To: design
Subject: Sack gripper for the food reserve depots

The national food reserve agency is tendering for robot cells that palletise sacks of grain, flour and salt. We will offer a vacuum gripper for sacks, about 100 a year. The depots own robots of several makes and want one gripper for all.

**Load.** Paper and plastic sacks up to 30 kg and 150 mm thick, lifted at 1 g and swung at 1 g. 600 picks an hour, two shifts. Paper leaks, so the open mouth must draw at least 1,000 L/min. Plastic is airtight: the tool must bear 0.85 bar of vacuum at every pick.

**Size.** Within 400 x 300 mm, the flat top of the smallest sack. At most 200 mm from wrist to seal face, and 7 kg.

**Sack filling.** Slack sacks bulge into the mouth. The permitted bulge must be adjustable from 15 mm or less to 60 mm or more, in steps of at most 25 mm, with hand tools.

**Wrists.** ISO 9409-1 bolt circles of 31.5, 50, 80 and 100 mm, with their locating pins. A gripper taken off for service must return within 0.5 mm.

**Supply.** No electricity at the wrist. Two hoses with R1/4 ends bring oil-free air at 5.5 bar, 6 at most. Use no more than 550 L/min (free air). The cell's vacuum switch sits further up the arm, and its hose ends in an R1/8 thread.

**Surroundings.** Dusty halls, 0 to 40 °C. No more than 80 dB(A) at 1 m while holding. Dust that is drawn in must be cleared, and worn parts of the vacuum source changed, with the gripper on the robot.

The designer's answer:

**A wide mouth for a leaking sack**

A 30 kg sack lifted at 1 g pulls with 600 N. Swung at 1 g it adds 300 N sideways, which friction must hold. With an assumed coefficient of 0.5 that needs another 600 N of contact force, so I want 1,200 N.

The obvious gripper is a field of bellows cups. Twenty cups of 60 mm on a 75 mm pitch fill the 400 x 300 mm outline and give 565 cm², which is enough area. But they have 20 x π x 60 = 3.8 m of sealing lip, and every fold in the paper leaks. One oval mouth, 200 mm wide with its end centres 100 mm apart, has 514 cm² and only 0.83 m of inner edge. It needs 1,200 N / 514 cm² = 23 kPa. I take the oval.

The seal is a soft foam wall, 25 mm wide and 30 mm high, so that it follows creases. It is taped to an aluminium ring, and eight M6 bolts hold the ring under the bowl's rim. A lip on the ring, 4 mm high, centres the foam and keeps its root from creeping inward.

**Keeping the sack out of the bowl**

A slack sack would be sucked up to the roof, so a perforated plate stops it. The plate is 270 x 170 mm, and on an airtight sack it takes 397 cm² x 85 kPa = 3.4 kN at every pick. Two shifts at 600 picks an hour make over two million picks a year, so fatigue governs. I choose 4.76 mm S355 with 11 mm holes at 17 mm pitch, which leaves 6 mm webs. I set the four columns well inside the edge to cut the bending. I estimate 77 MPa in the webs, against a fatigue limit of about 92.

A sliding adjustment could jam with flour. Instead, each column is a stack of screwed posts of 19, 29 and 39 mm. Their combinations put the plate 78, 68, 58, 49, 39, 29 or 10 mm above the seal face. The plate passes through the ring's opening with 12 mm to spare all round, so the seal stays on during a change.

The roof bears full vacuum too. It is 6 mm thick and about 195 mm wide inside. A clamped disc of that width would see 0.75 x 0.085 x 98² / 6² = 17 MPa, and an endless strip 0.085 x 195² / (2 x 6²) = 45 MPa. The oval lies between them. Bosses under the roof carry the screws, and where they run into the large bosses round the suction openings I blend them, so that no notch crosses the bending. There I estimate 47 MPa, against about 60 for a cast surface under pulsating load.

**Drawing 1,000 litres on 550**

With only compressed air at the wrist, the source is an ejector. The brief asks for 1,000 / 550 = 1.8 times as much drawn air as supply. A single-stage ejector built for deep vacuum draws roughly what it uses, so I need several stages.

Four nozzles with 1.45 mm throats pass about 120 L/min each at 5.5 bar, 480 in all. Each jet crosses three bores of 3, 6 and 9.5 mm and draws air in at the entrance to each. Rubber flaps shut the third stage and then the second as the vacuum deepens. The first stage stays open to the bowl, so the bowl vents through it when the air is shut off.

Nozzle and tube form one cartridge. Two cartridges lie side by side in a housing, and two housings stand on the roof. The bores are stepped, 19, 18, 16 and 14 mm, so that no O-ring rubs over a suction hole on its way in.

The exhaust is about 1,200 + 480 = 1,680 L/min. Flat porous discs would choke it, so eight closed thimbles of sponge offer about 100 cm² of wall, which the air crosses at 3 m/s. A slotted cover shields them.

A mesh screen under each suction opening keeps grains and scraps of paper out. Fine flour passes on through the ejector and will in time clog the closed thimbles. They come off with their silencer block, while the gripper stays on the robot, and are changed. With 35 mm clear, each screen passes 600 L/min at 10 m/s. Air blown in through an M5 port in the lid cleans it in place.

**Between roof and wrist**

Four stainless posts, 13 mm across and 50 mm free, bridge the 44 mm high ejectors. With the sack's centre 75 mm below the seal, the swing gives 300 N x 0.237 m = 71 N m at the posts' upper ends. Over posts 110 mm apart that is 323 N each, plus 150 N from the lift. An M6 screw tightened to 5.2 N m clamps with about 5.2 / (0.2 x 0.006) = 4.3 kN.

A single plate on the posts would hide the wrist bolts behind the ejectors. I use two: the flange plate goes onto the robot first, then the tool is raised to it and held by four M6 bolts from above. An opening in the base plate clears the wrist bolts' heads. The corner bolts alone have 0.6 mm of play, more than the 0.5 allowed. Two 5 mm dowels in a hole and a slot cut that to 0.03 mm.

**A hundred a year**

The bowl is sand cast in A356, roof up, and milled outside. Cut from solid it would start as a 21 kg block. The walls taper at 1.5 degrees, and pads 10 mm thick carry posts and columns. Base plate and stopper are cut by laser, and the plate's seats for the posts are then milled. The ring is milled too, for its lip and its faced seat, and the cover is cut and folded.

Housings and silencer blocks are milled from PA6 for low mass. Polyamide changes length with moisture and cold, so the screws clamp each lid on aluminium sleeves, the sleeves stand in slots, and the lid ends 1.5 mm short of the silencer block. The diffuser tubes have three stages, side gaps and keys in one piece, so these I mould, in PA6-GF30. Their O-ring grooves are turned afterwards, because the parting line would leak. Flaps are moulded in HNBR. O-rings, screens, retaining rings, plugs, dowels and screws are bought. The tool carries no cable. Two supply hoses come to it, and a third from the vacuum switch.

Assembly starts with the cartridges, which go into the housings from the exhaust end, followed by the silencer blocks. The ejectors go onto the roof, then cover, posts and base plate, and from below the columns, the stopper and the seal. In service, two cover screws and two block screws free a pair of cartridges.

**What holds, and what I still owe**

- Load: 23 kPa needed, of the 85 that the ejectors are meant to reach. The 23 kPa hold no reserve, and a factor of 2 is usual for porous goods, so I ask for 2 x 1,200 N / 514 cm² = 47 kPa. The vacuum reached, on plastic and on leaking paper, is to be tested against that.
- Vacuum of 0.85 bar at every pick: met by estimate, to be proved in a pulsating test. The stopper's webs (77 of 92 MPa) and the roof's blends (47 of 60) have little margin, so castings must be sound at the blends.
- Drawn air: sized for about 1,200 L/min, to be tested.
- Pace: 600 picks an hour leave 6 s for each. The time to evacuate the bowl, and to vent it through the first stage, is not worked out yet. If venting takes too long for the cell, release air can be blown in through the lids' M5 ports, since the switch takes the bowl's only port. If evacuation does, the ejectors must draw more.
- Air use: 480 L/min at 5.5 bar and 480 x 7 / 6.5 = 517 at 6, of 550 allowed. Those 6% must cover my estimate of the flow and the throats' tolerance, so the use is to be measured, and the throats made smaller if it is over.
- Outline: 356 x 256 mm, met.
- Height: 176 mm from wrist to seal, met. The corner bolts' heads stand 6 mm higher, beside the wrist.
- Mass: I aimed for 5.6 kg. Bowl 2.1, ejectors and cover 1.1, stopper 1.0, seal and ring 0.7, plates and flange posts 0.7, and screws and stopper posts 0.4 make 6.0 kg. Over my aim, within the 7 kg.
- Bulge: 10 to 78 mm from the free seal face, or 0 to 68 mm once the foam is squeezed by 10. Largest step 19 mm, met. A hexagon key and two 13 mm spanners, one to hold the next post, are enough.
- Wrists: all four circles fit, met. The price is webs of only 1.5 mm beside the 8 mm pin holes. Robots with the 31.5 mm circle are small, and will usually limit the sack's mass before the gripper does.
- Return after service: 0.03 mm at the dowels, which stand 80 mm apart, and so about 2 x 0.03 x 178 / 80 = 0.13 mm at the tool's ends, met.
- Hose and switch threads: Rp1/4 twice and Rp1/8, met.
- Noise: to be tested. I expect about 72 dB(A) holding, but 88 with the mouth open. A leaking paper sack lies between, and must be measured against the 80. Above that, the silencers must grow.
- Dust and service on the robot: met by layout for the worn parts. How well the blown air clears a screen, and how soon flour clogs the thimbles, is to be tested.
- 0 to 40 °C: the seals round the polyamide are thick enough to keep some squeeze when it is dry and cold. To be tested.

Two weaknesses remain. The sack falls if the air fails, so the cell must be fenced, which the agency has yet to confirm. The rim joint has no gasket and relies on faced surfaces and silicone grease. Its leakage is still to be measured, and a gasket added if it costs too much vacuum.

Release waits for the tests listed above, first of all for the 47 kPa on leaking paper, without which a swung sack may come off. The model that follows was sized without that reserve, and may need stronger suction if the test falls short.

design.py (build123d, millimetres) builds the pieces and their assembly, and ends with product, the parts list, where each made piece names the folder of its shop programs. Part 1 of 2:

FILE: design.py
"""Oval vacuum gripper for 30 kg sacks: a 250 x 350 sponge seal, two three-stage ejectors and a robot flange on four posts."""

import math

from build123d import *


# Standard sizes
PITCH = {4: 0.7, 5: 0.8, 6: 1.0}
CLEARANCE = {4: 4.5, 5: 5.5, 6: 6.6}
RP_QUARTER, RP_QUARTER_PITCH = 13.157, 1.337  # ISO 7-1 Rp1/4, the two air inlets
RP_EIGHTH, RP_EIGHTH_PITCH = 9.728, 0.907  # ISO 7-1 Rp1/8, for a vacuum switch or release air
POINT = 1 / math.tan(math.radians(59))  # height of a drill's point for each mm of radius
LEAD_IN = 0.3
CORD, GLAND_W, GLAND_DEEP = 1.5, 2.0, 1.2  # small O-rings, squeezed 20%
SLIDE_GLAND_DEEP = 1.25  # 17% where they are pushed along a bore
THICK_CORD, THICK_GLAND_DEEP = 2.5, 2  # above and below the housing: 13% of squeeze is left when it is dry and cold

# Seal and bowl: every outline is two half circles, OVAL apart
OVAL = 100
SPONGE_W, SPONGE_OPENING, SPONGE_T = 250, 200, 30
SPONGE_GIVE = 10  # squeezed evenly by a third, until the sack meets the stopper
RING_OPENING, RING_T = 194, 8  # faced like its seat, and fitted on silicone grease: dry, a gap of 0.02 leaks 4 L/min
LIP_H, LIP_EDGE = 4, 2  # the ring's lip centres the sponge and keeps its root from creeping inward
RIM_W, RIM_H, RIM_EDGE = 256, 16, 1.5
RIM_T, SKIRT_W = 5, SPONGE_W + 0.6  # the skirt centres the ring
BOWL_W, BOWL_H, ROOF_EDGE = 207, 69, 3
WALL, WALL_DRAFT, ROOF_T, CEILING_R = 4, 1.5, 6, 3
PAD_T, PAD_W, PAD_DRAFT = 10, 22, 20  # cast pads under the roof
BOSS_T, BOSS_D, PORT_BOSS_D, SCREEN_BOSS_D = 12, 10, 18, 50
BOSS_BLEND = 4  # where bosses run together, so that no notch lies across the roof's bending
ROOF_TAP, ROOF_DRILL = 7.7, 9  # the M5 holes end in their bosses, so that none leaks into the chamber
POST_SEAL_D = 9.5  # an O-ring closes each of the eight holes for the posts
COLUMN_GLAND_D = POST_SEAL_D - 0.3  # faces down, and grips its ring while the posts are changed
RIM_BOLT_R, RIM_BOLT_ANGLES = 117, (-90, -35, 35, 90)
RIM_BOLTS = [(end * (OVAL / 2 + RIM_BOLT_R * math.cos(math.radians(a))), end * RIM_BOLT_R * math.sin(math.radians(a)))
             for end in (1, -1) for a in RIM_BOLT_ANGLES]
PORT, PORT_PLUG_L = (141, 0), 7

# Stopper: stacks of 19, 29, 39, 48, 58, 68 and 87 give the depths 78, 68, 58, 49, 39, 29 and 10; all three posts are fitted
CORNERS = [(-1, -1), (1, -1), (1, 1), (-1, 1)]
COLUMNS = [(68 * i, 57 * j) for i, j in CORNERS]  # well inside the plate's edge, to halve its bending
STOPPER_W, STOPPER_T, STOPPER_HOLE, STOPPER_PITCH, STOPPER_WEB = 170, 4.76, 11, 17, 5  # 77 MPa in the webs, under the fatigue limit of 92
SHORT_L, MIDDLE_L, LONG_L = 19, 29, 39
SPACER_D, SPACER_AF, SPACER_FLAT_L = 15, 13, 10
STUD_L, RELIEF_D, RELIEF_W, STUD_CHAMFER = PAD_T - 0.5, 4.6, 2, 0.7
SPACER_TAP, TAP_RUNOUT = 12, 3

# Robot mount
POSTS = [(55 * i, 75 * j) for i, j in CORNERS]
POST_D, POST_FREE = 13, 50
POST_PLAY, POST_SEAT, POST_TAP = 0.2, 1, 13  # shallow seats locate the base plate on the posts
POST_SEAT_D = POST_D + POST_PLAY
POST_FOOT, POST_AF, FOOT_SEAT_R = 3, 11, 2.2  # two flats, sunk in the roof, hold a post against the torque of both its screws
POST_L = POST_FOOT + POST_FREE + POST_SEAT
TOOLING_HOLES, TOOLING_DEEP = [(70 * i, 75 * j) for i, j in CORNERS], 2.5  # blind, in the roof beside the posts
FLANGE_W, FLANGE_T, FLANGE_CORNER = 125, 8, 7
FLANGE_BOLTS = [(55 * i, 55 * j) for i, j in CORNERS]
BASE_L, BASE_T, BASE_CORNER = 165, 6.35, 4
BASE_OPENING, BASE_OPENING_W = 119, 110  # clears the robot's bolts with ISO 7089 washers
# A hole and a slot on two dowels bring the tool back to its place within 0.03, and one way round only
FLANGE_DOWELS, FLANGE_DOWEL_D, FLANGE_DOWEL_IN = [(-40, 55), (40, 55)], 5, 6
FLANGE_DOWEL_SEAT_D, FLANGE_DOWEL_HOLE_D, FLANGE_DOWEL_DRILL, FLANGE_DOWEL_DEEP = 4.98, 5.03, 4.8, 5
CENTRING_D = 20  # H7, for a stepped ring that centres the plate on the wrist's 20, 31.5, 50 or 63 bore (ISO 9409-1)
# Wrist patterns after ISO 9409-1-100, -80, -50 and -31.5: bolt circle, bolt hole, its angles, G6 pin hole, its angles.
# Circle 100 has a set of six and a set of four; 3 mm or more stand between any two bolt holes. Most are under the wrist
WRISTS = [(100, 9, (30, 90, 150, 210, 270, 330, 45, 135, 225, 315), 8, (60,)),
          (80, 9, (0, 60, 120, 180, 240, 300), 8, (90, 270)),
          (50, 6.5, (45, 135, 225, 315), 6, (0,)),
          (31.5, 5.5, (45, 135, 225, 315), 5, (0,))]

# Ejector: x runs from the housing's exhaust face to its inlet end, z up from the roof
EJECTORS = [(-48, -32), (-48, 32)]
HOUSING_L, HOUSING_W, HOUSING_H, HOUSING_CORNER, LID_T = 170, 63, 38, 6, 6
WAISTS, WAIST_DEEP, WAIST_RAMP, WAIST_R = [(16, 64), (78, 151)], 3, 6, 10  # the sides are set back between the screws
LID_GAP = 1.5  # the lid ends short of the silencer block, which moves with the polyamide as it dries or cools
INLET_X, GAUGE_X = 155, 124
LID_SCREWS = [(x, y) for y in (-25.5, 25.5) for x in (11, 71, INLET_X)]
SINK_D = 11.2  # ISO 10642 M5
SLEEVE_D, SLEEVE_WALL = 7.938, 1.2  # 5/16 inch tube: the screws clamp the lid on metal, not on polyamide
SLEEVE_WAY_W, SLEEVE_WAY_L = 8.1, 9.1  # slots, so that the polyamide may swell along its length
AXIS_Z, BORES_Y = HOUSING_H / 2, (-10.25, 10.25)  # two cartridges side by side
FIRST_D, SECOND_D, THIRD_D = BORES_D = 16, 18, 19  # stepped, so that no O-ring rubs over a suction hole on its way in
LANDS_X = (112, 68, 6)  # where the tube's three flanges divide a bore; the last one's groove lies clear of the peg, for the lathe
SEAT_D, SEAT_X, SEAT_REAMED, SEAT_END = 14, 133, 146, 159  # the nozzle's seat and its supply
REAM_STOCK, REAM_SHORT = 0.5, 0.6
BORE_STEPS = [(THIRD_D, LANDS_X[1]), (SECOND_D, LANDS_X[0]), (FIRST_D, SEAT_X), (SEAT_D, SEAT_REAMED)]
MOUTH_LEAD, MOUTH_ANGLE, RAMP_RISE, RAMP_ANGLE = 0.4, 30, 0.25, 15  # every O-ring enters its bore over a cone that begins wider than it
SUPPLY_D, GAUGE_D, DOWN_TO = 13, 8, AXIS_Z - 4  # upright holes that open into both bores
INLET_SEAT_D, GAUGE_SEAT_D = 19, 14  # for the O-rings under the lid
SPIGOT_D, SPIGOT_H = INLET_SEAT_D - 0.2, 5  # carries the inlet's thread and locates the lid
PLENUM_X, PLENUM_L, PLENUM_W, POCKET_DEEP, POCKET_R = 84, 92, 28, 7, 5.5  # the suction chamber
HOLLOW_X, HOLLOW_L, HOLLOW_W, LID_HOLLOW = 64, 96, 36, 4  # lightens housing and lid
LOOP_OUT, LOOP_GROOVE_W = 3.5, 3.175  # the seal round the chamber
DOWELS_X, DOWEL_D, DOWEL_L, DOWEL_IN, DOWEL_SEAT_D, DOWEL_DRILL = (150, 22), 4, 10, 4.5, 3.98, 3.8
DOWEL_HOLE_D, DOWEL_TRAVEL, DOWEL_HOLE_DEEP = 4.1, 2, 6  # a hole and a slot, so that the polyamide may swell
DOWELS = [(x + u, y) for x, y in EJECTORS for u in DOWELS_X]
ROOF_HOLES = [(x + PLENUM_X, y) for x, y in EJECTORS]
ROOF_HOLE_D, SCREEN_D, SCREEN_T, SCREEN_SEAT = 26, 40, 0.5, 7  # air from the gauge port blows a screen clean in place
SCREEN_CLEAR_D, SCREEN_GAP = 35, 4  # the room behind it: 10 m/s through the mesh
SCREEN_GROOVE_D, SCREEN_GROOVE_W, SCREEN_RING_W, SCREEN_RING_T = 41.1, 1, 3, 0.8  # a light spiral ring, size 40, which needs no pliers

# Silencer block
BLOCK_L = 28
BLOCK_SCREWS_Z, INSERT_D, INSERT_L, INSERT_HOLE_L = (AXIS_Z - 14, AXIS_Z + 14), 5, 8, 10
WASHER_BORE, WASHER_D, WASHER_T = 4.3, 9, 0.8  # ISO 7089 M4
DUCT_W, DUCT_DEEP, SILENCER_PITCH = 16, 18, 16
SILENCERS = [(y, AXIS_Z + way * SILENCER_PITCH / 2) for y in BORES_Y for way in (-1, 1)]
# Eight closed thimbles stand out under the cover. All exhaust crosses their 100 cm2 of wall, at 3 m/s and 3 kPa of back pressure
SILENCER_D, SILENCER_BORE, SILENCER_L, SILENCER_END = 12, 9, 48, 2
SILENCER_RIM_D, SILENCER_RIM_T, SILENCER_SEAT = 13, 3, 24
SILENCER_X = SILENCER_RIM_T - SILENCER_SEAT  # their open ends
SILENCER_GROOVE_D, SILENCER_GROOVE_W = 13.6, 1.1  # DIN 472, size 13

# Laval nozzle: x from the face that bears on the tube. Four throats of 1.45 pass 480 L/min at 0.55 MPa, and the jets leave at Mach 2
THROAT_D, JET_D, JET_L, FEED_D, FEED_L, FEED_ANGLE = 1.45, 2, 3, 6.5, 15, 30
NOZZLE_TIP, NOZZLE_TIP_D, NOZZLE_PILOT_L, NOZZLE_PILOT_D = 11, 2.8, 5, 8.05  # strains the socket 0.6%, and comes out with its tube
NOZZLE_HEAD_D, NOZZLE_HEAD_L, NOZZLE_LEAD, NOZZLE_RING_X = SEAT_D - 0.1, 12, 0.6, 8

# Diffuser tube: x as in the housing. With the mouth open, four tubes are sized to draw about 1,200 L/min
TUBE_L, TAIL_L, TAIL_D, TAIL_AF = 132, 12, 17, DUCT_W - 0.4
BEAD_D, BEAD_W = 22, 2.5  # fingers pull the cartridge out by a bead on its tail
# A peg above the bore clocks the cartridge. Upside down it stands 7 proud, and the block's screws don't reach
PEG_Z, PEG_D, PEG_L, PEG_ARM, PEG_HOLE_D, PEG_HOLE_L = 13.5, 4, 7, 3, 4.2, 8
LAND_W, LAND_RING_X, LAND_PLAY = 5.5, 3.5, 0.2
GLAND_STOCK = 0.3  # turned off each groove's floor and flanks, so that no parting line runs under an O-ring
THRUST_W = 2.5  # the collar that bears on the silencer block
SOCKET_D, SOCKET_L, SOCKET_REAMED, SOCKET_OUTSIDE, TUBE_STOCK = 8, 11, 6, 12, 0.15
INTAKE_D, MIXER_END, FIRST_EXIT_D = 5.5, 107, 4  # the first stage has a conical mouth, a parallel throat and a diffuser
STAGES = [(119, 3, 7), (97, 6, 9.5), (53, 9.5, 12)]  # where each bore begins, its diameter, the tube's
WINDOW_L, WINDOWS = 6, [(124.5, 6), (93.5, 5), (49.5, 7)]  # suction gaps: middle and height
FLARE_X, EXIT_D, FLARE_OUTSIDE, TUBE_WALL, PIN_DRAFT, SIDE_DRAFT = 32, 13, 15, 2, 0.5, 2
SADDLE_D, SADDLE_AF, COLLAR_D, COLLAR_W = 11, 9, 14, 1.5  # the groove for a flap's foot
RIB_W, RIB_H = 4.5, 7.5  # closes the groove's top, so that a flap fits from below only

# Check flap: x from the flange that its foot lies against
FLAP_L, FLAP_T, FLAP_ANGLE, FOOT_L, FOOT_TOP = 31, 1, 42, 3, 3
SECOND_LIFT, THIRD_LIFT = 6, 5  # degrees, until the leaf nears the tube
FOOT_GRIP = 0.3  # the foot clings to the tube and presses the leaf's root on the bore
SUCTION_D, SUCTION_X = 7, [GAUGE_X, *(x - back for x in LANDS_X[:2] for back in (14, 24))]

# Exhaust cover: x from its open edge
COVER_X, COVER_L, COVER_W, COVER_H, COVER_FEET_W, COVER_CORNER = -77, 56, 108, 39, 138, 6
COVER_T, COVER_BEND_R = 1.52, 1.6
COVER_SCREWS = [(-100, -62.5), (-100, 62.5)]
BAFFLE_W, BAFFLE_GAP, BAFFLE_RELIEF = 97, 1, 5  # the end wall
SLOT_W, SLOT_L, SLOT_PITCH, SLOT_COUNT, SLOT_Z = 7, 26, 10, 9, 17

# Heights above the seal's face
RIM_Z = SPONGE_T + RING_T + RIM_T
ROOF_Z = RIM_Z + BOWL_H
PAD_Z = ROOF_Z - PAD_T
STOPPER_Z = PAD_Z - LONG_L - MIDDLE_L - SHORT_L - STOPPER_T
BASE_Z = ROOF_Z + POST_FREE
FLANGE_Z = BASE_Z + BASE_T

UP = (Align.CENTER, Align.CENTER, Align.MIN)
DOWN = (Align.CENTER, Align.CENTER, Align.MAX)


def slope(degrees):
    return math.tan(math.radians(degrees))


def on_circle(diameter, angles):
    return [(diameter / 2 * math.cos(math.radians(a)), diameter / 2 * math.sin(math.radians(a))) for a in angles]


def polygon(plane, points):
    with BuildSketch(plane) as sketch:
        with BuildLine():
            Polyline(*points, close=True)
        make_face()
    return sketch.sketch


def circles(plane, centres, diameter):
    with BuildSketch(plane) as sketch:
        with Locations(*centres):
            Circle(diameter / 2)
    return sketch.sketch


def oval(width, z=0, opening=0):
    with BuildSketch(Plane.XY.offset(z)) as sketch:
        SlotCenterToCenter(OVAL, width)
        if opening:
            SlotCenterToCenter(OVAL, opening, mode=Mode.SUBTRACT)
    return sketch.sketch


def cut_corners(length, width, corner, x=0):
    with BuildSketch() as sketch:
        with Locations((x, 0)):
            Rectangle(length, width)
        chamfer(sketch.vertices(), corner)
    return sketch.sketch


def pocket(x, length, width, z=0, grown=0):
    with BuildSketch(Plane.XY.offset(z)) as sketch:
        with Locations((x, 0)):
            RectangleRounded(length + 2 * grown, width + 2 * grown, POCKET_R + grown)
    return sketch.sketch


def hexagon(across_flats, z):
    with BuildSketch(Plane.XY.offset(z)) as sketch:
        RegularPolygon(across_flats / 2, 6, major_radius=False)
    return sketch.sketch


def mouths(face):
    return [edge for wire in face.inner_wires() for edge in wire.edges()]


def hole_and_slot(centres, diameter):
    """For two dowels in a row along x."""
    with BuildSketch() as sketch:
        with Locations(centres[0]):
            Circle(diameter / 2)
        with Locations(centres[1]):
            SlotCenterToCenter(DOWEL_TRAVEL, diameter)
    return sketch.sketch


def blind_m6(face, way, tapped):
    """Half the section of a blind M6 hole that enters at z = face, from its mouth to its point."""
    core, drilled = (6 - PITCH[6]) / 2, tapped + TAP_RUNOUT
    points = [(3 + LEAD_IN, 0), (3, LEAD_IN), (3, tapped), (core, tapped), (core, drilled), (0, drilled + core * POINT)]
    return [(r, face + way * depth) for r, depth in points]


def boss_roots(plane):
    """One oval carries each pair of screws between the ejectors; what meets a screen's boss is blended into it."""
    flare = 2 * (BOSS_T - ROOF_T) * slope(PAD_DRAFT)
    with BuildSketch(plane) as sketch:
        for centres, diameter in ((roof_screws() + DOWELS, BOSS_D), ([PORT], PORT_BOSS_D), (ROOF_HOLES, SCREEN_BOSS_D)):
            with Locations(*centres):
                Circle((diameter + flare) / 2)
        for x, y in roof_screws():
            if 0 < y < BOSS_D:
                SlotCenterPoint((x, 0), (x, y), BOSS_D + flare)
        fillet([v for v in sketch.vertices() for x, y in ROOF_HOLES
                if v.X < x and math.isclose(math.dist((v.X, v.Y), (x, y)), (SCREEN_BOSS_D + flare) / 2, abs_tol=0.01)], BOSS_BLEND)
    return sketch.sketch


def bosses():
    """Drafted bosses that hang from the ceiling, with the fillets at their roots."""
    ceiling = Plane.XY.offset(-ROOF_T).reverse()
    with BuildPart() as lugs:
        extrude(oval(RIM_W), -ROOF_T)
        extrude(boss_roots(ceiling), BOSS_T - ROOF_T)
        draft(lugs.faces().filter_by_position(Axis.Z, LEAD_IN - BOSS_T, -ROOF_T - LEAD_IN), ceiling, PAD_DRAFT)
        fillet(mouths(lugs.faces().filter_by(Plane.XY).sort_by(Axis.Z)[-2]), CEILING_R)
    return lugs.part


def pads(plane):
    """Each runs from a flange post to a column of the stopper."""
    with BuildSketch(plane) as sketch:
        for post, column in zip(POSTS, COLUMNS):
            SlotCenterPoint((Vector(post) + Vector(column)) / 2, post, PAD_W)
    return sketch.sketch


def foot_seats():
    with BuildSketch() as sketch:
        with Locations(*POSTS):
            Circle(POST_SEAT_D / 2)
            Rectangle(2 * POST_D, POST_AF + POST_PLAY, mode=Mode.INTERSECT)
        fillet([corner for flat in sketch.edges().filter_by(Axis.X) for corner in flat.vertices()], FOOT_SEAT_R)
    return sketch.sketch


def chamber(pad_t=PAD_T, depth=BOWL_H + RIM_T):
    """The room in the bowl, as cast: drafted walls, pads for the posts, and bosses.."""
    lugs = bosses()
    ceiling_w = BOWL_W - 2 * WALL - 2 * (BOWL_H + RIM_T - ROOF_T) * slope(WALL_DRAFT)
    with BuildPart() as room:
        extrude(oval(ceiling_w + 2 * (depth - ROOF_T) * slope(WALL_DRAFT), -depth), depth - ROOF_T, taper=WALL_DRAFT)
        fillet(room.edges().group_by(Axis.Z)[-1], CEILING_R)
        extrude(pads(Plane.XY.offset(-ROOF_T).reverse()), pad_t - ROOF_T, taper=PAD_DRAFT, mode=Mode.SUBTRACT)
        fillet(mouths(room.faces().sort_by(Axis.Z)[-1]), CEILING_R)
        add(lugs, mode=Mode.SUBTRACT)
    return room.part


def make_bowl():
    """The origin is the middle of the roof's top."""
    room = chamber()
    with BuildPart() as bowl:
        extrude(oval(RIM_W, -BOWL_H), -RIM_H)
        fillet(bowl.edges().group_by(Axis.Z)[-1], RIM_EDGE)
        extrude(oval(BOWL_W), -BOWL_H)
        fillet(bowl.edges().group_by(Axis.Z)[-1], ROOF_EDGE)
        extrude(oval(SKIRT_W, -BOWL_H - RIM_T), -RIM_H, mode=Mode.SUBTRACT)
        chamfer(bowl.edges().group_by(Axis.Z)[0], LEAD_IN)
        extrude(foot_seats(), -POST_FOOT, mode=Mode.SUBTRACT)
        chamfer(mouths(bowl.faces().sort_by(Axis.Z)[-1]), LEAD_IN)
        add(room, mode=Mode.SUBTRACT)
        for centres, diameter in ((RIM_BOLTS + POSTS, CLEARANCE[6]), (COLUMNS, 6), ([PORT], RP_EIGHTH), (ROOF_HOLES, ROOF_HOLE_D)):
            with Locations(*centres):
                Hole(diameter / 2)
        for centres, diameter, deep in ((POSTS, POST_SEAL_D, POST_FOOT + GLAND_DEEP), (TOOLING_HOLES, DOWEL_DRILL, TOOLING_DEEP),
                                        (roof_screws(), 5, ROOF_TAP), (roof_screws(), 5 - PITCH[5], ROOF_DRILL),
                                        (DOWELS, DOWEL_SEAT_D, DOWEL_IN), (DOWELS, DOWEL_DRILL, DOWEL_IN + REAM_SHORT)):
            extrude(circles(Plane.XY, centres, diameter), -deep, mode=Mode.SUBTRACT)
        extrude(circles(Plane.XY.offset(-PAD_T), COLUMNS, COLUMN_GLAND_D), GLAND_DEEP, mode=Mode.SUBTRACT)
        extrude(circles(Plane.XY.offset(-SCREEN_SEAT), ROOF_HOLES, SCREEN_CLEAR_D), SCREEN_GAP, mode=Mode.SUBTRACT)
        extrude(circles(Plane.XY.offset(-SCREEN_SEAT), ROOF_HOLES, SCREEN_D), -PAD_T, mode=Mode.SUBTRACT)
        extrude(circles(Plane.XY.offset(-SCREEN_SEAT - SCREEN_T), ROOF_HOLES, SCREEN_GROOVE_D), -SCREEN_GROOVE_W, mode=Mode.SUBTRACT)
    return bowl.part


def roof_screws():
    return [(x + u, y + v) for x, y in EJECTORS for u, v in LID_SCREWS] + COVER_SCREWS


def make_sponge_ring():
    with BuildPart() as ring:
        extrude(oval(SPONGE_W, opening=RING_OPENING), RING_T)
        extrude(oval(SPONGE_OPENING, opening=RING_OPENING), -LIP_H)
        fillet(mouths(ring.faces().sort_by(Axis.Z)[0]), LIP_EDGE)
        chamfer(ring.faces().sort_by(Axis.Z)[0].outer_wire().edges(), LEAD_IN)
        with Locations(*RIM_BOLTS):
            Hole(6 / 2)
    return ring.part


def make_sponge():
    """Chloroprene sponge, hardness C8."""
    with BuildPart() as sponge:
        extrude(oval(SPONGE_W, opening=SPONGE_OPENING), SPONGE_T)
    return sponge.part


def stopper_holes():
    """Staggered rows, kept off the edge and the four columns."""
    grid = [((i + j % 2 / 2) * STOPPER_PITCH, j * STOPPER_PITCH * math.sin(math.radians(60))) for j in range(-5, 6) for i in range(-8, 9)]
    keep = STOPPER_HOLE / 2 + STOPPER_WEB
    return [(x, y) for x, y in grid if math.hypot(max(abs(x) - OVAL / 2, 0), y) <= STOPPER_W / 2 - keep
            and all(math.dist((x, y), column) >= (SPACER_D + STOPPER_HOLE) / 2 for column in COLUMNS)]


def make_stopper():
    with BuildPart() as stopper:
        with BuildSketch():
            SlotCenterToCenter(OVAL, STOPPER_W)
            with Locations(*stopper_holes()):
                Circle(STOPPER_HOLE / 2, mode=Mode.SUBTRACT)
            with Locations(*COLUMNS):
                Circle(CLEARANCE[6] / 2, mode=Mode.SUBTRACT)
        extrude(amount=STOPPER_T)
    return stopper.part


def stopper_post(length):
    """The origin is on the shoulder; the M6 stud points up, and the tapped end down."""
    r = SPACER_D / 2
    with BuildPart() as post:
        revolve(polygon(Plane.XZ, [
            (0, STUD_L), (3 - STUD_CHAMFER, STUD_L), (3, STUD_L - STUD_CHAMFER), (3, RELIEF_W), (RELIEF_D / 2, RELIEF_W), (RELIEF_D / 2, 0),
            (r - LEAD_IN, 0), (r, -LEAD_IN), (r, LEAD_IN - length), (r - LEAD_IN, -length), *blind_m6(-length, 1, SPACER_TAP)]), Axis.Z)
        with Locations(*[(0, way * (SPACER_AF + SPACER_D) / 2, -length) for way in (-1, 1)]):
            Box(SPACER_D, SPACER_D, SPACER_FLAT_L, align=UP, mode=Mode.SUBTRACT)
    return post.part


def make_short_post():
    return stopper_post(SHORT_L)


def make_middle_post():
    return stopper_post(MIDDLE_L)


def make_long_post():
    return stopper_post(LONG_L)


def make_flange_post():
    r = POST_D / 2
    with BuildPart() as post:
        revolve(polygon(Plane.XZ, [
            *reversed(blind_m6(0, 1, POST_TAP)), (r - LEAD_IN, 0), (r, LEAD_IN), (r, POST_L - LEAD_IN), (r - LEAD_IN, POST_L),
            *blind_m6(POST_L, -1, POST_TAP)]), Axis.Z)
        with Locations(*[(0, way * (POST_AF + POST_D) / 2) for way in (-1, 1)]):
            Box(POST_D, POST_D, POST_FOOT + POST_PLAY, align=UP, mode=Mode.SUBTRACT)
    return post.part


def base_opening():
    with BuildSketch() as sketch:
        Circle(BASE_OPENING / 2)
        Rectangle(BASE_OPENING_W, BASE_L, mode=Mode.INTERSECT)
    return sketch.sketch


def make_base_plate():
    with BuildPart() as plate:
        extrude(cut_corners(FLANGE_W, BASE_L, BASE_CORNER), BASE_T)
        extrude(circles(Plane.XY, POSTS, POST_SEAT_D), POST_SEAT, mode=Mode.SUBTRACT)
        with Locations(*FLANGE_DOWELS):
            Hole(FLANGE_DOWEL_SEAT_D / 2)
        chamfer(mouths(plate.faces().sort_by(Axis.Z)[0]), LEAD_IN)
        extrude(base_opening(), BASE_T, mode=Mode.SUBTRACT)
        with Locations(*FLANGE_BOLTS):
            Hole(6 / 2)
        with Locations(*POSTS):
            Hole(CLEARANCE[6] / 2)
    return plate.part


def make_flange_plate():
    with BuildPart() as plate:
        extrude(cut_corners(FLANGE_W, FLANGE_W, FLANGE_CORNER), FLANGE_T)
        extrude(hole_and_slot(FLANGE_DOWELS, FLANGE_DOWEL_HOLE_D), FLANGE_DOWEL_DEEP, mode=Mode.SUBTRACT)
        extrude(circles(Plane.XY, FLANGE_DOWELS[:1], FLANGE_DOWEL_DRILL), FLANGE_DOWEL_DEEP + REAM_SHORT, mode=Mode.SUBTRACT)
        chamfer(mouths(plate.faces().sort_by(Axis.Z)[0]), LEAD_IN)
        Hole(CENTRING_D / 2)
        chamfer(mouths(plate.faces().sort_by(Axis.Z)[-1]), LEAD_IN)
        with Locations(*FLANGE_BOLTS):
            Hole(CLEARANCE[6] / 2)
        for circle, bolt, bolt_angles, pin, pin_angles in WRISTS:
            with Locations(*on_circle(circle, bolt_angles)):
                Hole(bolt / 2)
            with Locations(*on_circle(circle, pin_angles)):
                Hole(pin / 2)
    return plate.part


def ejector_outline():
    return cut_corners(HOUSING_L, HOUSING_W, HOUSING_CORNER, HOUSING_L / 2)


def lid_outline():
    with BuildSketch() as outline:
        add(ejector_outline())
        Rectangle(2 * LID_GAP, HOUSING_W, mode=Mode.SUBTRACT)
    return outline.sketch


def housing_outline():
    whole, waist_y = ejector_outline(), HOUSING_W / 2 - WAIST_DEEP
    with BuildSketch() as outline:
        add(whole)
        for start, end in WAISTS:
            for side in (-1, 1):
                with BuildLine():
                    Polyline((start, side * HOUSING_W / 2), (start + WAIST_RAMP, side * waist_y),
                             (end - WAIST_RAMP, side * waist_y), (end, side * HOUSING_W / 2), close=True)
                make_face(mode=Mode.SUBTRACT)
        fillet(outline.vertices().filter_by(lambda v: math.isclose(abs(v.Y), waist_y)), WAIST_R)
    return outline.sketch


def dowel_holes():
    return hole_and_slot([(x, 0) for x in DOWELS_X], DOWEL_HOLE_D)


def sleeve_ways():
    with BuildSketch() as sketch:
        with Locations(*LID_SCREWS):
            SlotOverall(SLEEVE_WAY_L, SLEEVE_WAY_W)
    return sketch.sketch


def ramp_start(reamed, end, following):
    """Where the lead-in to the following bore begins, behind a bore that is reamed to that end."""
    return end + REAM_SHORT + ((reamed - REAM_STOCK - following) / 2 - RAMP_RISE) * POINT


def housing_bore():
    """Half the section of a cartridge's bore, from its mouth to the supply."""
    points = [(0, 0), (0, THIRD_D / 2 + MOUTH_LEAD), (MOUTH_LEAD / slope(MOUTH_ANGLE), THIRD_D / 2)]
    for (reamed, end), (following, _) in zip(BORE_STEPS, BORE_STEPS[1:]):
        drilled_r, ramp = (reamed - REAM_STOCK) / 2, ramp_start(reamed, end, following)
        points += [(end, reamed / 2), (end, drilled_r), (end + REAM_SHORT, drilled_r)]
        if drilled_r > following / 2 + RAMP_RISE:
            points.append((ramp, following / 2 + RAMP_RISE))
        points.append((ramp + RAMP_RISE / slope(RAMP_ANGLE), following / 2))
    feed_r = (SEAT_D - REAM_STOCK) / 2
    return points + [(SEAT_REAMED, SEAT_D / 2), (SEAT_REAMED, feed_r), (SEAT_END, feed_r), (SEAT_END, 0)]


def make_ejector_housing():
    top, bore = Plane.XY.offset(HOUSING_H), housing_bore()
    groove = pocket(PLENUM_X, PLENUM_L, PLENUM_W, grown=LOOP_OUT + LOOP_GROOVE_W / 2) - pocket(PLENUM_X, PLENUM_L, PLENUM_W, grown=LOOP_OUT - LOOP_GROOVE_W / 2)
    with BuildPart() as housing:
        extrude(housing_outline(), HOUSING_H)
        extrude(sleeve_ways(), HOUSING_H, mode=Mode.SUBTRACT)
        for y in BORES_Y:
            revolve(polygon(Plane((0, y, AXIS_Z)), bore), Axis((0, y, AXIS_Z), (1, 0, 0)), mode=Mode.SUBTRACT)
        extrude(circles(Plane.YZ, [(0, z) for z in BLOCK_SCREWS_Z], INSERT_D), INSERT_HOLE_L, mode=Mode.SUBTRACT)
        extrude(circles(Plane.YZ, [(y, AXIS_Z + PEG_Z) for y in BORES_Y], PEG_HOLE_D), PEG_HOLE_L, mode=Mode.SUBTRACT)
        # Underside: suction chamber, dowel holes, the seal's groove, and the holes to the three stages
        extrude(pocket(PLENUM_X, PLENUM_L, PLENUM_W), POCKET_DEEP, mode=Mode.SUBTRACT)
        extrude(dowel_holes(), DOWEL_HOLE_DEEP, mode=Mode.SUBTRACT)
        extrude(groove, THICK_GLAND_DEEP, mode=Mode.SUBTRACT)
        extrude(circles(Plane.XY, [(x, y) for y in BORES_Y for x in SUCTION_X], SUCTION_D), AXIS_Z, mode=Mode.SUBTRACT)
        # Top: supply and gauge holes, each with a seat for its O-ring
        extrude(pocket(HOLLOW_X, HOLLOW_L, HOLLOW_W, HOUSING_H), -POCKET_DEEP, mode=Mode.SUBTRACT)
        for x, hole, seat, deep in ((INLET_X, SUPPLY_D, INLET_SEAT_D, SPIGOT_H + THICK_GLAND_DEEP), (GAUGE_X, GAUGE_D, GAUGE_SEAT_D, THICK_GLAND_DEEP)):
            extrude(circles(top, [(x, 0)], hole), DOWN_TO - HOUSING_H, mode=Mode.SUBTRACT)
            extrude(circles(top, [(x, 0)], seat), -deep, mode=Mode.SUBTRACT)
    return housing.part


def make_screw_sleeve():
    with BuildPart() as sleeve:
        Cylinder(SLEEVE_D / 2, HOUSING_H, align=UP)
        Hole(SLEEVE_D / 2 - SLEEVE_WALL)
    return sleeve.part


def make_ejector_lid():
    with BuildPart() as lid:
        extrude(lid_outline(), LID_T)
        extrude(pocket(HOLLOW_X, HOLLOW_L, HOLLOW_W), LID_HOLLOW, mode=Mode.SUBTRACT)
        with Locations((INLET_X, 0)):
            Cylinder(SPIGOT_D / 2, SPIGOT_H, align=DOWN)
        chamfer(lid.edges().group_by(Axis.Z)[0], LEAD_IN)
        with Locations((INLET_X, 0)):
            Hole(RP_QUARTER / 2)
        with Locations((GAUGE_X, 0)):
            Hole(5 / 2)
        with Locations(*[(x, y, LID_T) for x, y in LID_SCREWS]):
            CounterSinkHole(CLEARANCE[5] / 2, SINK_D / 2, counter_sink_angle=90)
    return lid.part


def block_outline():
    return cut_corners(BLOCK_L, HOUSING_W, HOUSING_CORNER, -BLOCK_L / 2)


def ducts():
    with BuildSketch(Plane.YZ) as sketch:
        with Locations(*[(y, AXIS_Z) for y in BORES_Y]):
            SlotCenterToCenter(SILENCER_PITCH, DUCT_W, rotation=90)
    return sketch.sketch


def make_silencer_block():
    """Holds both cartridges against the supply's thrust, and leads each one's exhaust to two elements."""
    with BuildPart() as block:
        extrude(block_outline(), HOUSING_H + LID_T)
        extrude(ducts(), -DUCT_DEEP, mode=Mode.SUBTRACT)
        chamfer(mouths(block.faces().sort_by(Axis.X)[-1]), LEAD_IN)
        extrude(circles(Plane.YZ, SILENCERS, SILENCER_RIM_D), -SILENCER_SEAT, mode=Mode.SUBTRACT)
        extrude(circles(Plane.YZ, SILENCERS, SILENCER_D), -BLOCK_L, mode=Mode.SUBTRACT)
        extrude(circles(Plane.YZ.offset(SILENCER_X), SILENCERS, SILENCER_GROOVE_D), SILENCER_GROOVE_W, mode=Mode.SUBTRACT)
        extrude(circles(Plane.YZ, [(0, z) for z in BLOCK_SCREWS_Z], CLEARANCE[4]), -BLOCK_L, mode=Mode.SUBTRACT)
    return block.part


def make_silencer_element():
    """A thimble of open-pored PVA sponge: the exhaust enters its open end and leaves through its wall."""
    with BuildPart() as element:
        Cylinder(SILENCER_D / 2, SILENCER_L, align=UP)
        chamfer(element.edges().group_by(Axis.Z)[-1], 2 * LEAD_IN)
        Cylinder(SILENCER_RIM_D / 2, SILENCER_RIM_T, align=UP)
        Cylinder(SILENCER_BORE / 2, SILENCER_L - SILENCER_END, align=UP, mode=Mode.SUBTRACT)
    return element.part


def nozzle_front():
    return [(-NOZZLE_TIP, NOZZLE_TIP_D / 2), (-NOZZLE_PILOT_L, NOZZLE_PILOT_D / 2), (0, NOZZLE_PILOT_D / 2)]


def nozzle_back():
    r = NOZZLE_HEAD_D / 2
    return [(NOZZLE_HEAD_L, r - NOZZLE_LEAD), (NOZZLE_HEAD_L - 2 * NOZZLE_LEAD, r), (0, r)]


def gland(x, bore, stock=0):
    """The section of an O-ring's groove, for a seal in that bore."""
    r, root, half = bore / 2, bore / 2 - SLIDE_GLAND_DEEP + stock, GLAND_W / 2 - stock
    return polygon(Plane.XY, [(x - half, root), (x + half, root), (x + half, r), (x - half, r)])


def make_nozzle():
    feed_end = NOZZLE_HEAD_L - FEED_L
    inside = [(NOZZLE_HEAD_L, FEED_D / 2), (feed_end, FEED_D / 2), (feed_end - (FEED_D - THROAT_D) / 2 / slope(FEED_ANGLE), THROAT_D / 2),
              (JET_L - NOZZLE_TIP, THROAT_D / 2), (-NOZZLE_TIP, JET_D / 2)]
    with BuildPart() as nozzle:
        revolve(polygon(Plane.XY, [*nozzle_front(), *reversed(nozzle_back()), *inside]), Axis.X)
        revolve(gland(NOZZLE_RING_X, SEAT_D), Axis.X, mode=Mode.SUBTRACT)
    return nozzle.part


def tube_socket(stock):
    """Half the section of the nozzle's socket and the first stage's conical mouth, from the tube's end to the axis."""
    floor, seat_end, r = TUBE_L - SOCKET_L, TUBE_L - SOCKET_REAMED, SOCKET_D / 2
    throat_x, throat_d, _ = STAGES[0]
    moulded = [(x, r - TUBE_STOCK - (TUBE_L - x) * slope(PIN_DRAFT)) for x in (TUBE_L - LEAD_IN - TUBE_STOCK, seat_end, floor)]
    wall = moulded if stock else [(TUBE_L - LEAD_IN, r), (seat_end, r), *moulded[1:]]
    return [(TUBE_L, r + LEAD_IN), *wall, (floor, INTAKE_D / 2), (throat_x, throat_d / 2 - stock), (throat_x, 0)]


def tube_bore(stock):
    """Half the section of the three mixing bores and the flare, from the axis to the exit."""
    throat_x, throat_d, _ = STAGES[0]
    points = [(throat_x, 0), (throat_x, throat_d / 2 - stock), (MIXER_END, throat_d / 2), (STAGES[1][0], FIRST_EXIT_D / 2)]
    for (start, bore, _), end in zip(STAGES[1:], (STAGES[2][0], FLARE_X)):
        points += [(start, bore / 2), (end, bore / 2 + (start - end) * slope(PIN_DRAFT))]
    return points + [(-TAIL_L, EXIT_D / 2)]


def disc(start, width, diameter, flat_start=False):
    """Half the section of a flange that is that wide at its root, with draft on its sides."""
    lean = (diameter - SADDLE_D) / 2 * slope(SIDE_DRAFT)
    end = start + width
    return polygon(Plane.XY, [(start, 0), (end, 0), (end, SADDLE_D / 2), (end - lean, diameter / 2),
                              (start + (0 if flat_start else lean), diameter / 2), (start, SADDLE_D / 2)])


def diffuser_tube(stock, gland_stock):
    """Parted on the XZ plane, with a core pin from each end. The mould leaves stock in socket and throat, and gland_stock in the grooves."""
    outside, last = [(TUBE_L, 0), (TUBE_L, SOCKET_OUTSIDE / 2)], SOCKET_OUTSIDE
    for start, _, diameter in STAGES:
        step = start + (TUBE_WALL if diameter > last else -TUBE_WALL)
        outside, last = outside + [(step, last / 2), (step, diameter / 2)], diameter
    outside += [(FLARE_X, last / 2), (0, FLARE_OUTSIDE / 2), (0, 0)]
    with BuildPart() as tube:
        revolve(polygon(Plane.XY, outside), Axis.X)
        for x, bore in zip(LANDS_X, BORES_D):
            revolve(disc(x, LAND_W, bore - LAND_PLAY), Axis.X)
            revolve(gland(x + LAND_RING_X, bore, gland_stock), Axis.X, mode=Mode.SUBTRACT)
        revolve(disc(0, THRUST_W, THIRD_D - LAND_PLAY, flat_start=True), Axis.X)
        for x in LANDS_X[:2]:
            revolve(disc(x - FOOT_L - COLLAR_W, COLLAR_W, COLLAR_D), Axis.X)
        revolve(disc(-TAIL_L, BEAD_W, BEAD_D, flat_start=True), Axis.X)
        for x, length, diameter, flats in [(x, FOOT_L, SADDLE_D, SADDLE_AF) for x in LANDS_X[:2]] + [(0, TAIL_L, TAIL_D, TAIL_AF)]:
            with BuildSketch(Plane.YZ.offset(x)):
                Circle(diameter / 2)
                Rectangle(flats, diameter, mode=Mode.INTERSECT)
            extrude(amount=-length)
            with Locations(*[(x - length / 2, way * (flats + diameter) / 2) for way in (-1, 1)]):
                Box(length, diameter, diameter, mode=Mode.SUBTRACT)
        # Keys: a rib over each saddle, and the peg on its arm
        with Locations(*[(x - FOOT_L / 2, 0) for x in LANDS_X[:2]]):
            Box(FOOT_L + COLLAR_W, RIB_W, RIB_H, align=UP)
        with BuildSketch(Plane.YZ):
            SlotCenterPoint((0, PEG_Z / 2), (0, PEG_Z), PEG_D)
        extrude(amount=-PEG_ARM)
        extrude(circles(Plane.YZ, [(0, PEG_Z)], PEG_D), PEG_L)
        chamfer(tube.faces().sort_by_distance((PEG_L, 0, PEG_Z))[0].edges(), 2 * LEAD_IN)
        revolve(polygon(Plane.XY, [*tube_socket(stock), (TUBE_L, 0)]), Axis.X, mode=Mode.SUBTRACT)
        revolve(polygon(Plane.XY, [*tube_bore(stock), (-TAIL_L, 0)]), Axis.X, mode=Mode.SUBTRACT)
        for side in (Plane.XZ, Plane.XZ.reverse()):
            with BuildSketch(side):
                for x, height in WINDOWS:
                    with Locations((x, 0)):
                        Rectangle(WINDOW_L, height)
            extrude(amount=FIRST_D / 2, taper=-SIDE_DRAFT, mode=Mode.SUBTRACT)
    return tube.part


def make_diffuser_tube():
    return diffuser_tube(stock=0, gland_stock=0)


def check_flap(bore):
    """A curved leaf that lies on the bore over two suction holes; its forked foot straddles the tube's flats."""
    r = bore / 2
    with BuildPart() as flap:
        with BuildSketch(Plane.YZ):
            Circle(r)
            Circle(r - FLAP_T, mode=Mode.SUBTRACT)
            Polygon((0, 0), (-bore * slope(FLAP_ANGLE), -bore), (bore * slope(FLAP_ANGLE), -bore), align=None, mode=Mode.INTERSECT)
        extrude(amount=-FLAP_L)
        with BuildSketch(Plane.YZ):
            Circle(r)
            with Locations((0, FOOT_TOP)):
                Rectangle(bore, bore, align=UP[1:], mode=Mode.SUBTRACT)
            with Locations((0, FOOT_GRIP - SADDLE_D / 2)):
                Rectangle(SADDLE_AF - 2 * FOOT_GRIP, bore, align=UP[1:], mode=Mode.SUBTRACT)
        extrude(amount=-FOOT_L)
    return flap.part


def make_second_stage_flap():
    return check_flap(SECOND_D)


def make_third_stage_flap():
    return check_flap(THIRD_D)


def make_cover():
    inner, outer, side = COVER_BEND_R, COVER_BEND_R + COVER_T, COVER_W / 2
    with BuildPart() as cover:
        with BuildSketch(Plane.YZ) as hat:
            Polygon((0, COVER_H), (0, COVER_H - COVER_T), (side - COVER_T, COVER_H - COVER_T), (side - COVER_T, 0),
                    (COVER_FEET_W / 2, 0), (COVER_FEET_W / 2, COVER_T), (side, COVER_T), (side, COVER_H), align=None)
            for corner, radius in (((side, COVER_H), outer), ((side - COVER_T, COVER_H - COVER_T), inner), ((side - COVER_T, 0), outer), ((side, COVER_T), inner)):
                fillet(hat.vertices().sort_by_distance(corner)[0], radius)
            mirror(about=Plane.YZ)
        extrude(amount=-COVER_L)
        chamfer(cover.edges().filter_by(Axis.Z).filter_by(lambda e: math.isclose(abs(e.center().Y), COVER_FEET_W / 2)), COVER_CORNER)
        with Locations((-COVER_L, 0, COVER_H)):
            Box(2 * BAFFLE_RELIEF, COVER_W - 2 * outer, 4 * COVER_T, mode=Mode.SUBTRACT)
        with BuildSketch(Plane.XZ.shift_origin((-COVER_L, 0, 0))) as baffle:
            Polygon((0, BAFFLE_GAP), (COVER_T, BAFFLE_GAP), (COVER_T, COVER_H - COVER_T), (BAFFLE_RELIEF, COVER_H - COVER_T),
                    (BAFFLE_RELIEF, COVER_H), (0, COVER_H), align=None)
            for corner, radius in (((0, COVER_H), outer), ((COVER_T, COVER_H - COVER_T), inner)):
                fillet(baffle.vertices().sort_by_distance(corner)[0], radius)
        extrude(amount=BAFFLE_W / 2, both=True)
        with BuildSketch(Plane.YZ.offset(-COVER_L)):
            with Locations((0, SLOT_Z)), GridLocations(SLOT_PITCH, 0, SLOT_COUNT, 1):
                SlotOverall(SLOT_L, SLOT_W, rotation=90)
        extrude(amount=COVER_T, mode=Mode.SUBTRACT)
        with Locations(*[(x - COVER_X, y) for x, y in COVER_SCREWS]):
            Hole(CLEARANCE[5] / 2)
    return cover.part


# Bought parts

def screw(d, length, head_d, head_h, key, socket_deep):
    with BuildPart() as bolt:
        Cylinder(head_d / 2, head_h, align=UP)
        Cylinder(d / 2, length, align=DOWN)
        chamfer(bolt.edges().group_by(Axis.Z)[0] + bolt.edges().group_by(Axis.Z)[-1], d / 10)
        extrude(hexagon(key, head_h), -socket_deep, mode=Mode.SUBTRACT)
    return bolt.part


def cap_screw(d, length):
    head_d, key = {4: (7, 3), 5: (8.5, 4), 6: (10, 5)}[d]
    return screw(d, length, head_d, d, key, 0.55 * d)


def countersunk_m5(length):
    with BuildPart() as bolt:
        Cylinder(5 / 2, length, align=DOWN)
        chamfer(bolt.edges().group_by(Axis.Z)[0], 0.5)
        Cone(5 / 2, SINK_D / 2, (SINK_D - 5) / 2, align=DOWN)
        extrude(hexagon(3, 0), -2.2, mode=Mode.SUBTRACT)
    return bolt.part


def make_port_plug():
    with BuildPart() as plug:
        Cylinder(RP_EIGHTH / 2, PORT_PLUG_L, align=DOWN)  # its thread tapers 1 in 16
        chamfer(plug.edges().filter_by(GeomType.CIRCLE), 0.5)
        extrude(hexagon(5, 0), -4, mode=Mode.SUBTRACT)
    return plug.part


def make_insert():
    with BuildPart() as insert:
        Cylinder(INSERT_D / 2, INSERT_L, align=DOWN)
        Hole(4 / 2)
    return insert.part


def make_washer():
    with BuildPart() as washer:
        Cylinder(WASHER_D / 2, WASHER_T, align=UP)
        Hole(WASHER_BORE / 2)
    return washer.part


def dowel_pin(d):
    with BuildPart() as dowel:
        Cylinder(d / 2, DOWEL_L, align=UP)
        chamfer(dowel.edges().filter_by(GeomType.CIRCLE), d / 10)
    return dowel.part


def o_ring(outside, cord=CORD):
    with BuildPart() as ring:
        Torus((outside - cord) / 2, cord / 2)
    return ring.part


def make_roof_seal():
    """An endless round cord, as it lies in the housing's groove."""
    line = pocket(0, PLENUM_L, PLENUM_W, grown=LOOP_OUT).wire()
    with BuildPart() as seal:
        with BuildSketch(Plane(line @ 0, z_dir=line % 0)):
            Circle(THICK_CORD / 2)
        sweep(path=line)
    return seal.part


def c_ring(groove_d, thickness, beam, lug, eye):
    """An inner retaining ring, as it sits in its groove."""
    eyes = on_circle(groove_d - lug - 0.4, [way * math.degrees((lug + 3) / (groove_d - lug)) for way in (-1, 1)])
    with BuildPart() as ring:
        with BuildSketch():
            Circle(groove_d / 2)
            with Locations((beam / 4, 0)):
                Circle(groove_d / 2 - 0.75 * beam, mode=Mode.SUBTRACT)
            with Locations((groove_d / 2, 0)):
                Rectangle(groove_d, 2 * eyes[1][1], mode=Mode.SUBTRACT)
            with Locations(*eyes):
                Circle(lug / 2)
                Circle(eye / 2, mode=Mode.SUBTRACT)
        extrude(amount=thickness)
    return ring.part


def make_screen_ring():
    with BuildPart() as ring:
        with BuildSketch():
            Circle(SCREEN_GROOVE_D / 2)
            Circle(SCREEN_GROOVE_D / 2 - SCREEN_RING_W, mode=Mode.SUBTRACT)
            with Locations((SCREEN_GROOVE_D / 2, 0)):
                Rectangle(SCREEN_GROOVE_D, SCREEN_RING_W, mode=Mode.SUBTRACT)
        extrude(amount=SCREEN_RING_T)
    return ring.part


def make_screen():
    with BuildPart() as screen:
        with BuildSketch():
            Circle(SCREEN_D / 2 - 0.1)
            with Locations(*[at for at in GridLocations(4, 4, 9, 9) if at.position.length < SCREEN_CLEAR_D / 2 - 1.2]):
                Rectangle(3, 3, mode=Mode.SUBTRACT)
        extrude(amount=SCREEN_T)
    return screen.part


def thread(male, d, start, end, at=(0, 0), pitch=None):
    return {"male": male, "d": d, "pitch": pitch or PITCH[d], "from": [*at, start], "to": [*at, end]}


def post_threads(length):
    return [thread(True, 6, RELIEF_W, STUD_L), thread(False, 6, -length, SPACER_TAP - length)]


def copies(piece, first, last=None):
    return [f"{piece}-{n}" for n in range(first, (last or first) + 1)]


def share(piece, count, k):
    """The copies that belong to the k-th unit, at count to a unit."""
    return copies(piece, count * k + 1, count * (k + 1))


def leaves(piece, places, bore, lift):
    """The part of each flap that the drawn air lifts."""
    root = Vector(-FOOT_L - FLAP_T, 0, (FLAP_T - bore) / 2)
    return [{"name": f"{piece}-{n} leaf", "of": f"{piece}-{n}", "box": [[-FLAP_L - FLAP_T, -bore / 2, -bore], [root.X, bore / 2, 0]],
             "at": place.position + root, "axis": [0, 1, 0], "range": [0, lift]} for n, place in enumerate(places, 1)]


def lifted(limbs, fraction):
    return {limb["name"]: fraction * limb["range"][1] for limb in limbs}


def cartridge_steps(k):
    return {"group": f"cartridge {k + 1}", "steps": [
        {"put": share("Diffuser tube", 1, k)},
        {"put": [f"{stage} stage seal-{k + 1}" for stage in ("First", "Second", "Third")], "in_place": "opened"},  # stretched on
        {"put": [f"{stage} stage flap-{k + 1}" for stage in ("Second", "Third")], "from": [0, 0, -1], "travel": 20},
        {"put": share("Nozzle", 1, k), "from": [1, 0, 0], "travel": 20},
        {"put": share("Nozzle seal", 1, k), "in_place": "opened"}]}  # stretched on


def silencer_steps(k):
    return {"group": f"silencer {k + 1}", "steps": [
        {"put": share("Silencer block", 1, k)},
        *[{"put": share(piece, 4, k), "from": [1, 0, 0], "travel": 80} for piece in ("Silencer element", "Silencer ring")]]}


def ejector_steps(k):
    return {"group": f"ejector {k + 1}", "steps": [
        {"put": share("Ejector housing", 1, k)},
        {"put": share("Insert", 2, k), "from": [-1, 0, 0], "travel": 15},
        *[{"put": [f"@cartridge {2 * k + n}"], "from": [-1, 0, 0], "travel": 155} for n in (1, 2)],
        {"put": [f"@silencer {k + 1}"], "from": [-1, 0, 0], "travel": 30},
        *[{"put": share(piece, 2, k), "from": [-1, 0, 0], "travel": 85} for piece in ("Block washer", "Block screw")],
        {"put": share("Roof seal", 1, k), "from": [0, 0, -1], "travel": 10}]}


def from_above(piece, count, travel=70):
    return {"put": copies(piece, 1, count), "from": [0, 0, 1], "travel": travel}


def from_below(piece, count, travel=110):
    return {"put": copies(piece, 1, count), "from": [0, 0, -1], "travel": travel}

if __name__ == "__main__":
    ejectors = [Location((x, y, ROOF_Z)) for x, y in EJECTORS]
    lids = [place * Location((0, 0, HOUSING_H)) for place in ejectors]
    cartridges = [place * Location((0, y, AXIS_Z)) for place in ejectors for y in BORES_Y]
    lands = [[place * Location((x, 0, 0)) for place in cartridges] for x in LANDS_X]
    to_exhaust = (0, -90, 0)
    in_gland = Location((LAND_RING_X, 0, 0), to_exhaust)
    silencers = [place * Location((SILENCER_X, y, z), to_exhaust) for place in ejectors for y, z in SILENCERS]
    inserts = [place * Location((0, 0, z), to_exhaust) for place in ejectors for z in BLOCK_SCREWS_Z]
    screens = [Location((x, y, ROOF_Z - SCREEN_SEAT - SCREEN_T)) for x, y in ROOF_HOLES]

    housing, lid, block, element = make_ejector_housing(), make_ejector_lid(), make_silencer_block(), make_silencer_element()
    nozzle, tube, second_flap, third_flap = make_nozzle(), make_diffuser_tube(), make_second_stage_flap(), make_third_stage_flap()
    short_post, middle_post, long_post, flange_post = make_short_post(), make_middle_post(), make_long_post(), make_flange_post()
    m6x12, m6x16 = cap_screw(6, 12), cap_screw(6, 16)
    m5x8, m4x35, m5x50 = cap_screw(5, 8), cap_screw(4, 35), countersunk_m5(50)
    low_head, gauge_plug = screw(6, 12, 10, 1.5, 3, 2.5), screw(5, 5, 8, 2, 2.5, 2.5)
    o_rings = {outside: o_ring(outside) for outside in (*BORES_D, SEAT_D, POST_SEAL_D)}
    inlet_seal, gauge_seal, roof_seal = o_ring(INLET_SEAT_D, THICK_CORD), o_ring(GAUGE_SEAT_D, THICK_CORD), make_roof_seal()
    sleeve, screen, insert, washer = make_screw_sleeve(), make_screen(), make_insert(), make_washer()
    dowel, flange_dowel = dowel_pin(DOWEL_D), dowel_pin(FLANGE_DOWEL_D)
    ring_13, screen_ring = c_ring(SILENCER_GROOVE_D, 1, 1.8, 3, 1.5), make_screen_ring()

    assembly = Compound(children=[
        Location((0, 0, ROOF_Z)) * make_bowl(),  # Bowl-1
        Location((0, 0, SPONGE_T)) * make_sponge_ring(),  # Sponge ring-1
        Location((0, 0, 0)) * make_sponge(),  # Sponge-1
        *[Location((x, y, RIM_Z)) * m6x12 for x, y in RIM_BOLTS],  # Rim bolt
        *[Location((x, y, PAD_Z + GLAND_DEEP / 2)) * o_rings[POST_SEAL_D] for x, y in COLUMNS],  # Column seal
        *[Location((x, y, PAD_Z)) * long_post for x, y in COLUMNS],  # Long post
        *[Location((x, y, PAD_Z - LONG_L)) * middle_post for x, y in COLUMNS],  # Middle post
        *[Location((x, y, PAD_Z - LONG_L - MIDDLE_L)) * short_post for x, y in COLUMNS],  # Short post
        Location((0, 0, STOPPER_Z)) * make_stopper(),  # Stopper-1
        *[Location((x, y, STOPPER_Z), (180, 0, 0)) * low_head for x, y in COLUMNS],  # Stopper bolt
        *[place * screen for place in screens],  # Screen
        *[place * Location((0, 0, 0), (180, 0, 0)) * screen_ring for place in screens],  # Screen ring
        Location((*PORT, ROOF_Z)) * make_port_plug(),  # Port plug-1
        *[Location((x, y, ROOF_Z - DOWEL_IN)) * dowel for x, y in DOWELS],  # Dowel
        *[place * housing for place in ejectors],  # Ejector housing
        *[place * Location((PLENUM_X, 0, THICK_GLAND_DEEP / 2)) * roof_seal for place in ejectors],  # Roof seal
        *[place * tube for place in cartridges],  # Diffuser tube
        *[place * in_gland * o_rings[FIRST_D] for place in lands[0]],  # First stage seal
        *[place * in_gland * o_rings[SECOND_D] for place in lands[1]],  # Second stage seal
        *[place * in_gland * o_rings[THIRD_D] for place in lands[2]],  # Third stage seal
        *[place * second_flap for place in lands[0]],  # Second stage flap
        *[place * third_flap for place in lands[1]],  # Third stage flap
        *[place * Location((TUBE_L, 0, 0)) * nozzle for place in cartridges],  # Nozzle
        *[place * Location((TUBE_L + NOZZLE_RING_X, 0, 0), to_exhaust) * o_rings[SEAT_D] for place in cartridges],  # Nozzle seal
        *[place * block for place in ejectors],  # Silencer block
        *[place * insert for place in inserts],  # Insert
        *[place * Location((0, 0, BLOCK_L)) * washer for place in inserts],  # Block washer
        *[place * Location((0, 0, BLOCK_L + WASHER_T)) * m4x35 for place in inserts],  # Block screw
        *[place * element for place in silencers],  # Silencer element
        *[place * Location((0, 0, 0), (180, 0, 0)) * ring_13 for place in silencers],  # Silencer ring
        *[place * Location((INLET_X, 0, -SPIGOT_H - THICK_GLAND_DEEP / 2)) * inlet_seal for place in lids],  # Inlet seal
        *[place * Location((GAUGE_X, 0, -THICK_GLAND_DEEP / 2)) * gauge_seal for place in lids],  # Gauge seal
        *[place * Location((x, y, 0)) * sleeve for place in ejectors for x, y in LID_SCREWS],  # Screw sleeve
        *[place * lid for place in lids],  # Ejector lid
        *[place * Location((x, y, LID_T)) * m5x50 for place in lids for x, y in LID_SCREWS],  # Ejector screw
        *[place * Location((GAUGE_X, 0, LID_T)) * gauge_plug for place in lids],  # Gauge plug
        Location((COVER_X, 0, ROOF_Z)) * make_cover(),  # Cover-1
        *[Location((x, y, ROOF_Z + COVER_T)) * m5x8 for x, y in COVER_SCREWS],  # Cover screw
        *[Location((x, y, ROOF_Z - POST_FOOT - GLAND_DEEP / 2)) * o_rings[POST_SEAL_D] for x, y in POSTS],  # Post seal
        *[Location((x, y, ROOF_Z - POST_FOOT)) * flange_post for x, y in POSTS],  # Flange post
        *[Location((x, y, PAD_Z), (180, 0, 0)) * m6x16 for x, y in POSTS],  # Post screw
        Location((0, 0, BASE_Z)) * make_base_plate(),  # Base plate-1
        *[Location((x, y, FLANGE_Z - FLANGE_DOWEL_IN)) * flange_dowel for x, y in FLANGE_DOWELS],  # Flange dowel
        *[Location((x, y, FLANGE_Z)) * m6x16 for x, y in POSTS],  # Base bolt
        Location((0, 0, FLANGE_Z)) * make_flange_plate(),  # Flange plate-1
        *[Location((x, y, FLANGE_Z + FLANGE_T)) * m6x16 for x, y in FLANGE_BOLTS],  # Flange bolt
    ])

    ALUMINIUM = {"material": "aluminium 6061-T6", "finish": "anodised aluminium"}
    POST_ALLOY = {"material": "aluminium 7075-T6", "finish": "anodised aluminium"}
    POLYAMIDE = {"material": "PA6", "finish": "#d0d1d4 plastic"}
    STAINLESS = {"material": "stainless steel 304", "finish": "stainless steel"}
    NICKEL = {"material": "brass C360", "finish": "nickel"}
    NBR = {"material": "rubber NBR", "finish": "black rubber"}
    second, third = leaves("Second stage flap", lands[0], SECOND_D, SECOND_LIFT), leaves("Third stage flap", lands[1], THIRD_D, THIRD_LIFT)

    product = {
        "name": "Oval vacuum gripper for sacks, 250 x 350, with two ejectors",
        "yearly": 100,
        "pieces": {
            "Bowl": {"folder": "bowl", "material": "aluminium A356", "finish": "aluminium",
                     "threads": [*[thread(False, 6, 0, -PAD_T, at) for at in COLUMNS], thread(False, RP_EIGHTH, 0, -BOSS_T, PORT, RP_EIGHTH_PITCH)]},
            "Sponge ring": {"folder": "sponge_ring", **ALUMINIUM},
            "Sponge": {"folder": "sponge", "material": "foam", "finish": "black rubber"},  # chloroprene sponge
            "Stopper": {"folder": "stopper", "material": "structural steel S355", "finish": "zinc steel"},
            "Short post": {"folder": "short_post", **POST_ALLOY, "threads": post_threads(SHORT_L)},
            "Middle post": {"folder": "middle_post", **POST_ALLOY, "threads": post_threads(MIDDLE_L)},
            "Long post": {"folder": "long_post", **POST_ALLOY, "threads": post_threads(LONG_L)},
            "Ejector housing": {"folder": "ejector_housing", **POLYAMIDE},
            "Ejector lid": {"folder": "ejector_lid", **ALUMINIUM},
            "Screw sleeve": {"folder": "screw_sleeve", "material": "aluminium 6061-T6", "finish": "aluminium"},
            "Nozzle": {"folder": "nozzle", **ALUMINIUM},
            "Diffuser tube": {"folder": "diffuser_tube", "material": "PA6-GF30", "finish": "black plastic"},
            "Second stage flap": {"folder": "second_stage_flap", **NBR},  # HNBR
            "Third stage flap": {"folder": "third_stage_flap", **NBR},  # HNBR
            "Silencer block": {"folder": "silencer_block", **POLYAMIDE},
            "Silencer element": {"folder": "silencer_element", "material": "foam", "finish": "white plastic"},  # PVA sponge
            "Cover": {"folder": "cover", "material": "aluminium 5052-H32", "finish": "anodised aluminium"},
            "Flange post": {"folder": "flange_post", "material": "stainless steel 303", "finish": "stainless steel"},
            "Base plate": {"folder": "base_plate", **ALUMINIUM},
            "Flange plate": {"folder": "flange_plate", **ALUMINIUM},
            "Rim bolt": {"bought": "ISO4762 M6x12", **STAINLESS},
            "Base bolt": {"bought": "ISO4762 M6x16", **STAINLESS},
            "Flange bolt": {"bought": "ISO4762 M6x16", **STAINLESS},
            "Post screw": {"bought": "ISO4762 M6x16", **STAINLESS},
            "Cover screw": {"bought": "ISO4762 M5x8", **STAINLESS},
            "Block screw": {"bought": "ISO4762 M4x35", **STAINLESS},
            "Block washer": {"bought": "ISO7089 M4", **STAINLESS},
            "Ejector screw": {"bought": "ISO10642 M5x50", **STAINLESS},
            "Stopper bolt": {"bought": "extra-low head socket screw M6x12", **STAINLESS, "threads": [thread(True, 6, 0, -12)]},
            "Gauge plug": {"bought": "blanking plug M5, sealant coated", **NICKEL, "threads": [thread(True, 5, 0, -5)]},
            "Port plug": {"bought": "hexagon socket plug R1/8, sealant coated", **NICKEL,
                          "threads": [thread(True, RP_EIGHTH, 0, -PORT_PLUG_L, pitch=RP_EIGHTH_PITCH)]},
            "Insert": {"bought": "INSERT M4x8"},
            "Dowel": {"bought": "ISO2338 4x10", **STAINLESS},
            "Flange dowel": {"bought": "ISO2338 5x10", **STAINLESS},
            "First stage seal": {"bought": "ORING 13x1.5", **NBR},
            "Second stage seal": {"bought": "ORING 15x1.5", **NBR},
            "Third stage seal": {"bought": "ORING 16x1.5", **NBR},
            "Inlet seal": {"bought": "ORING 14x2.5", **NBR},
            "Nozzle seal": {"bought": "ORING 11x1.5", **NBR},
            "Gauge seal": {"bought": "ORING 9x2.5", **NBR},
            "Column seal": {"bought": "ORING 6.5x1.5", **NBR},
            "Post seal": {"bought": "ORING 6.5x1.5", **NBR},
            "Roof seal": {"bought": "NBR O-ring, 78 bore, 2.5 cord, laid in an oblong groove", **NBR},
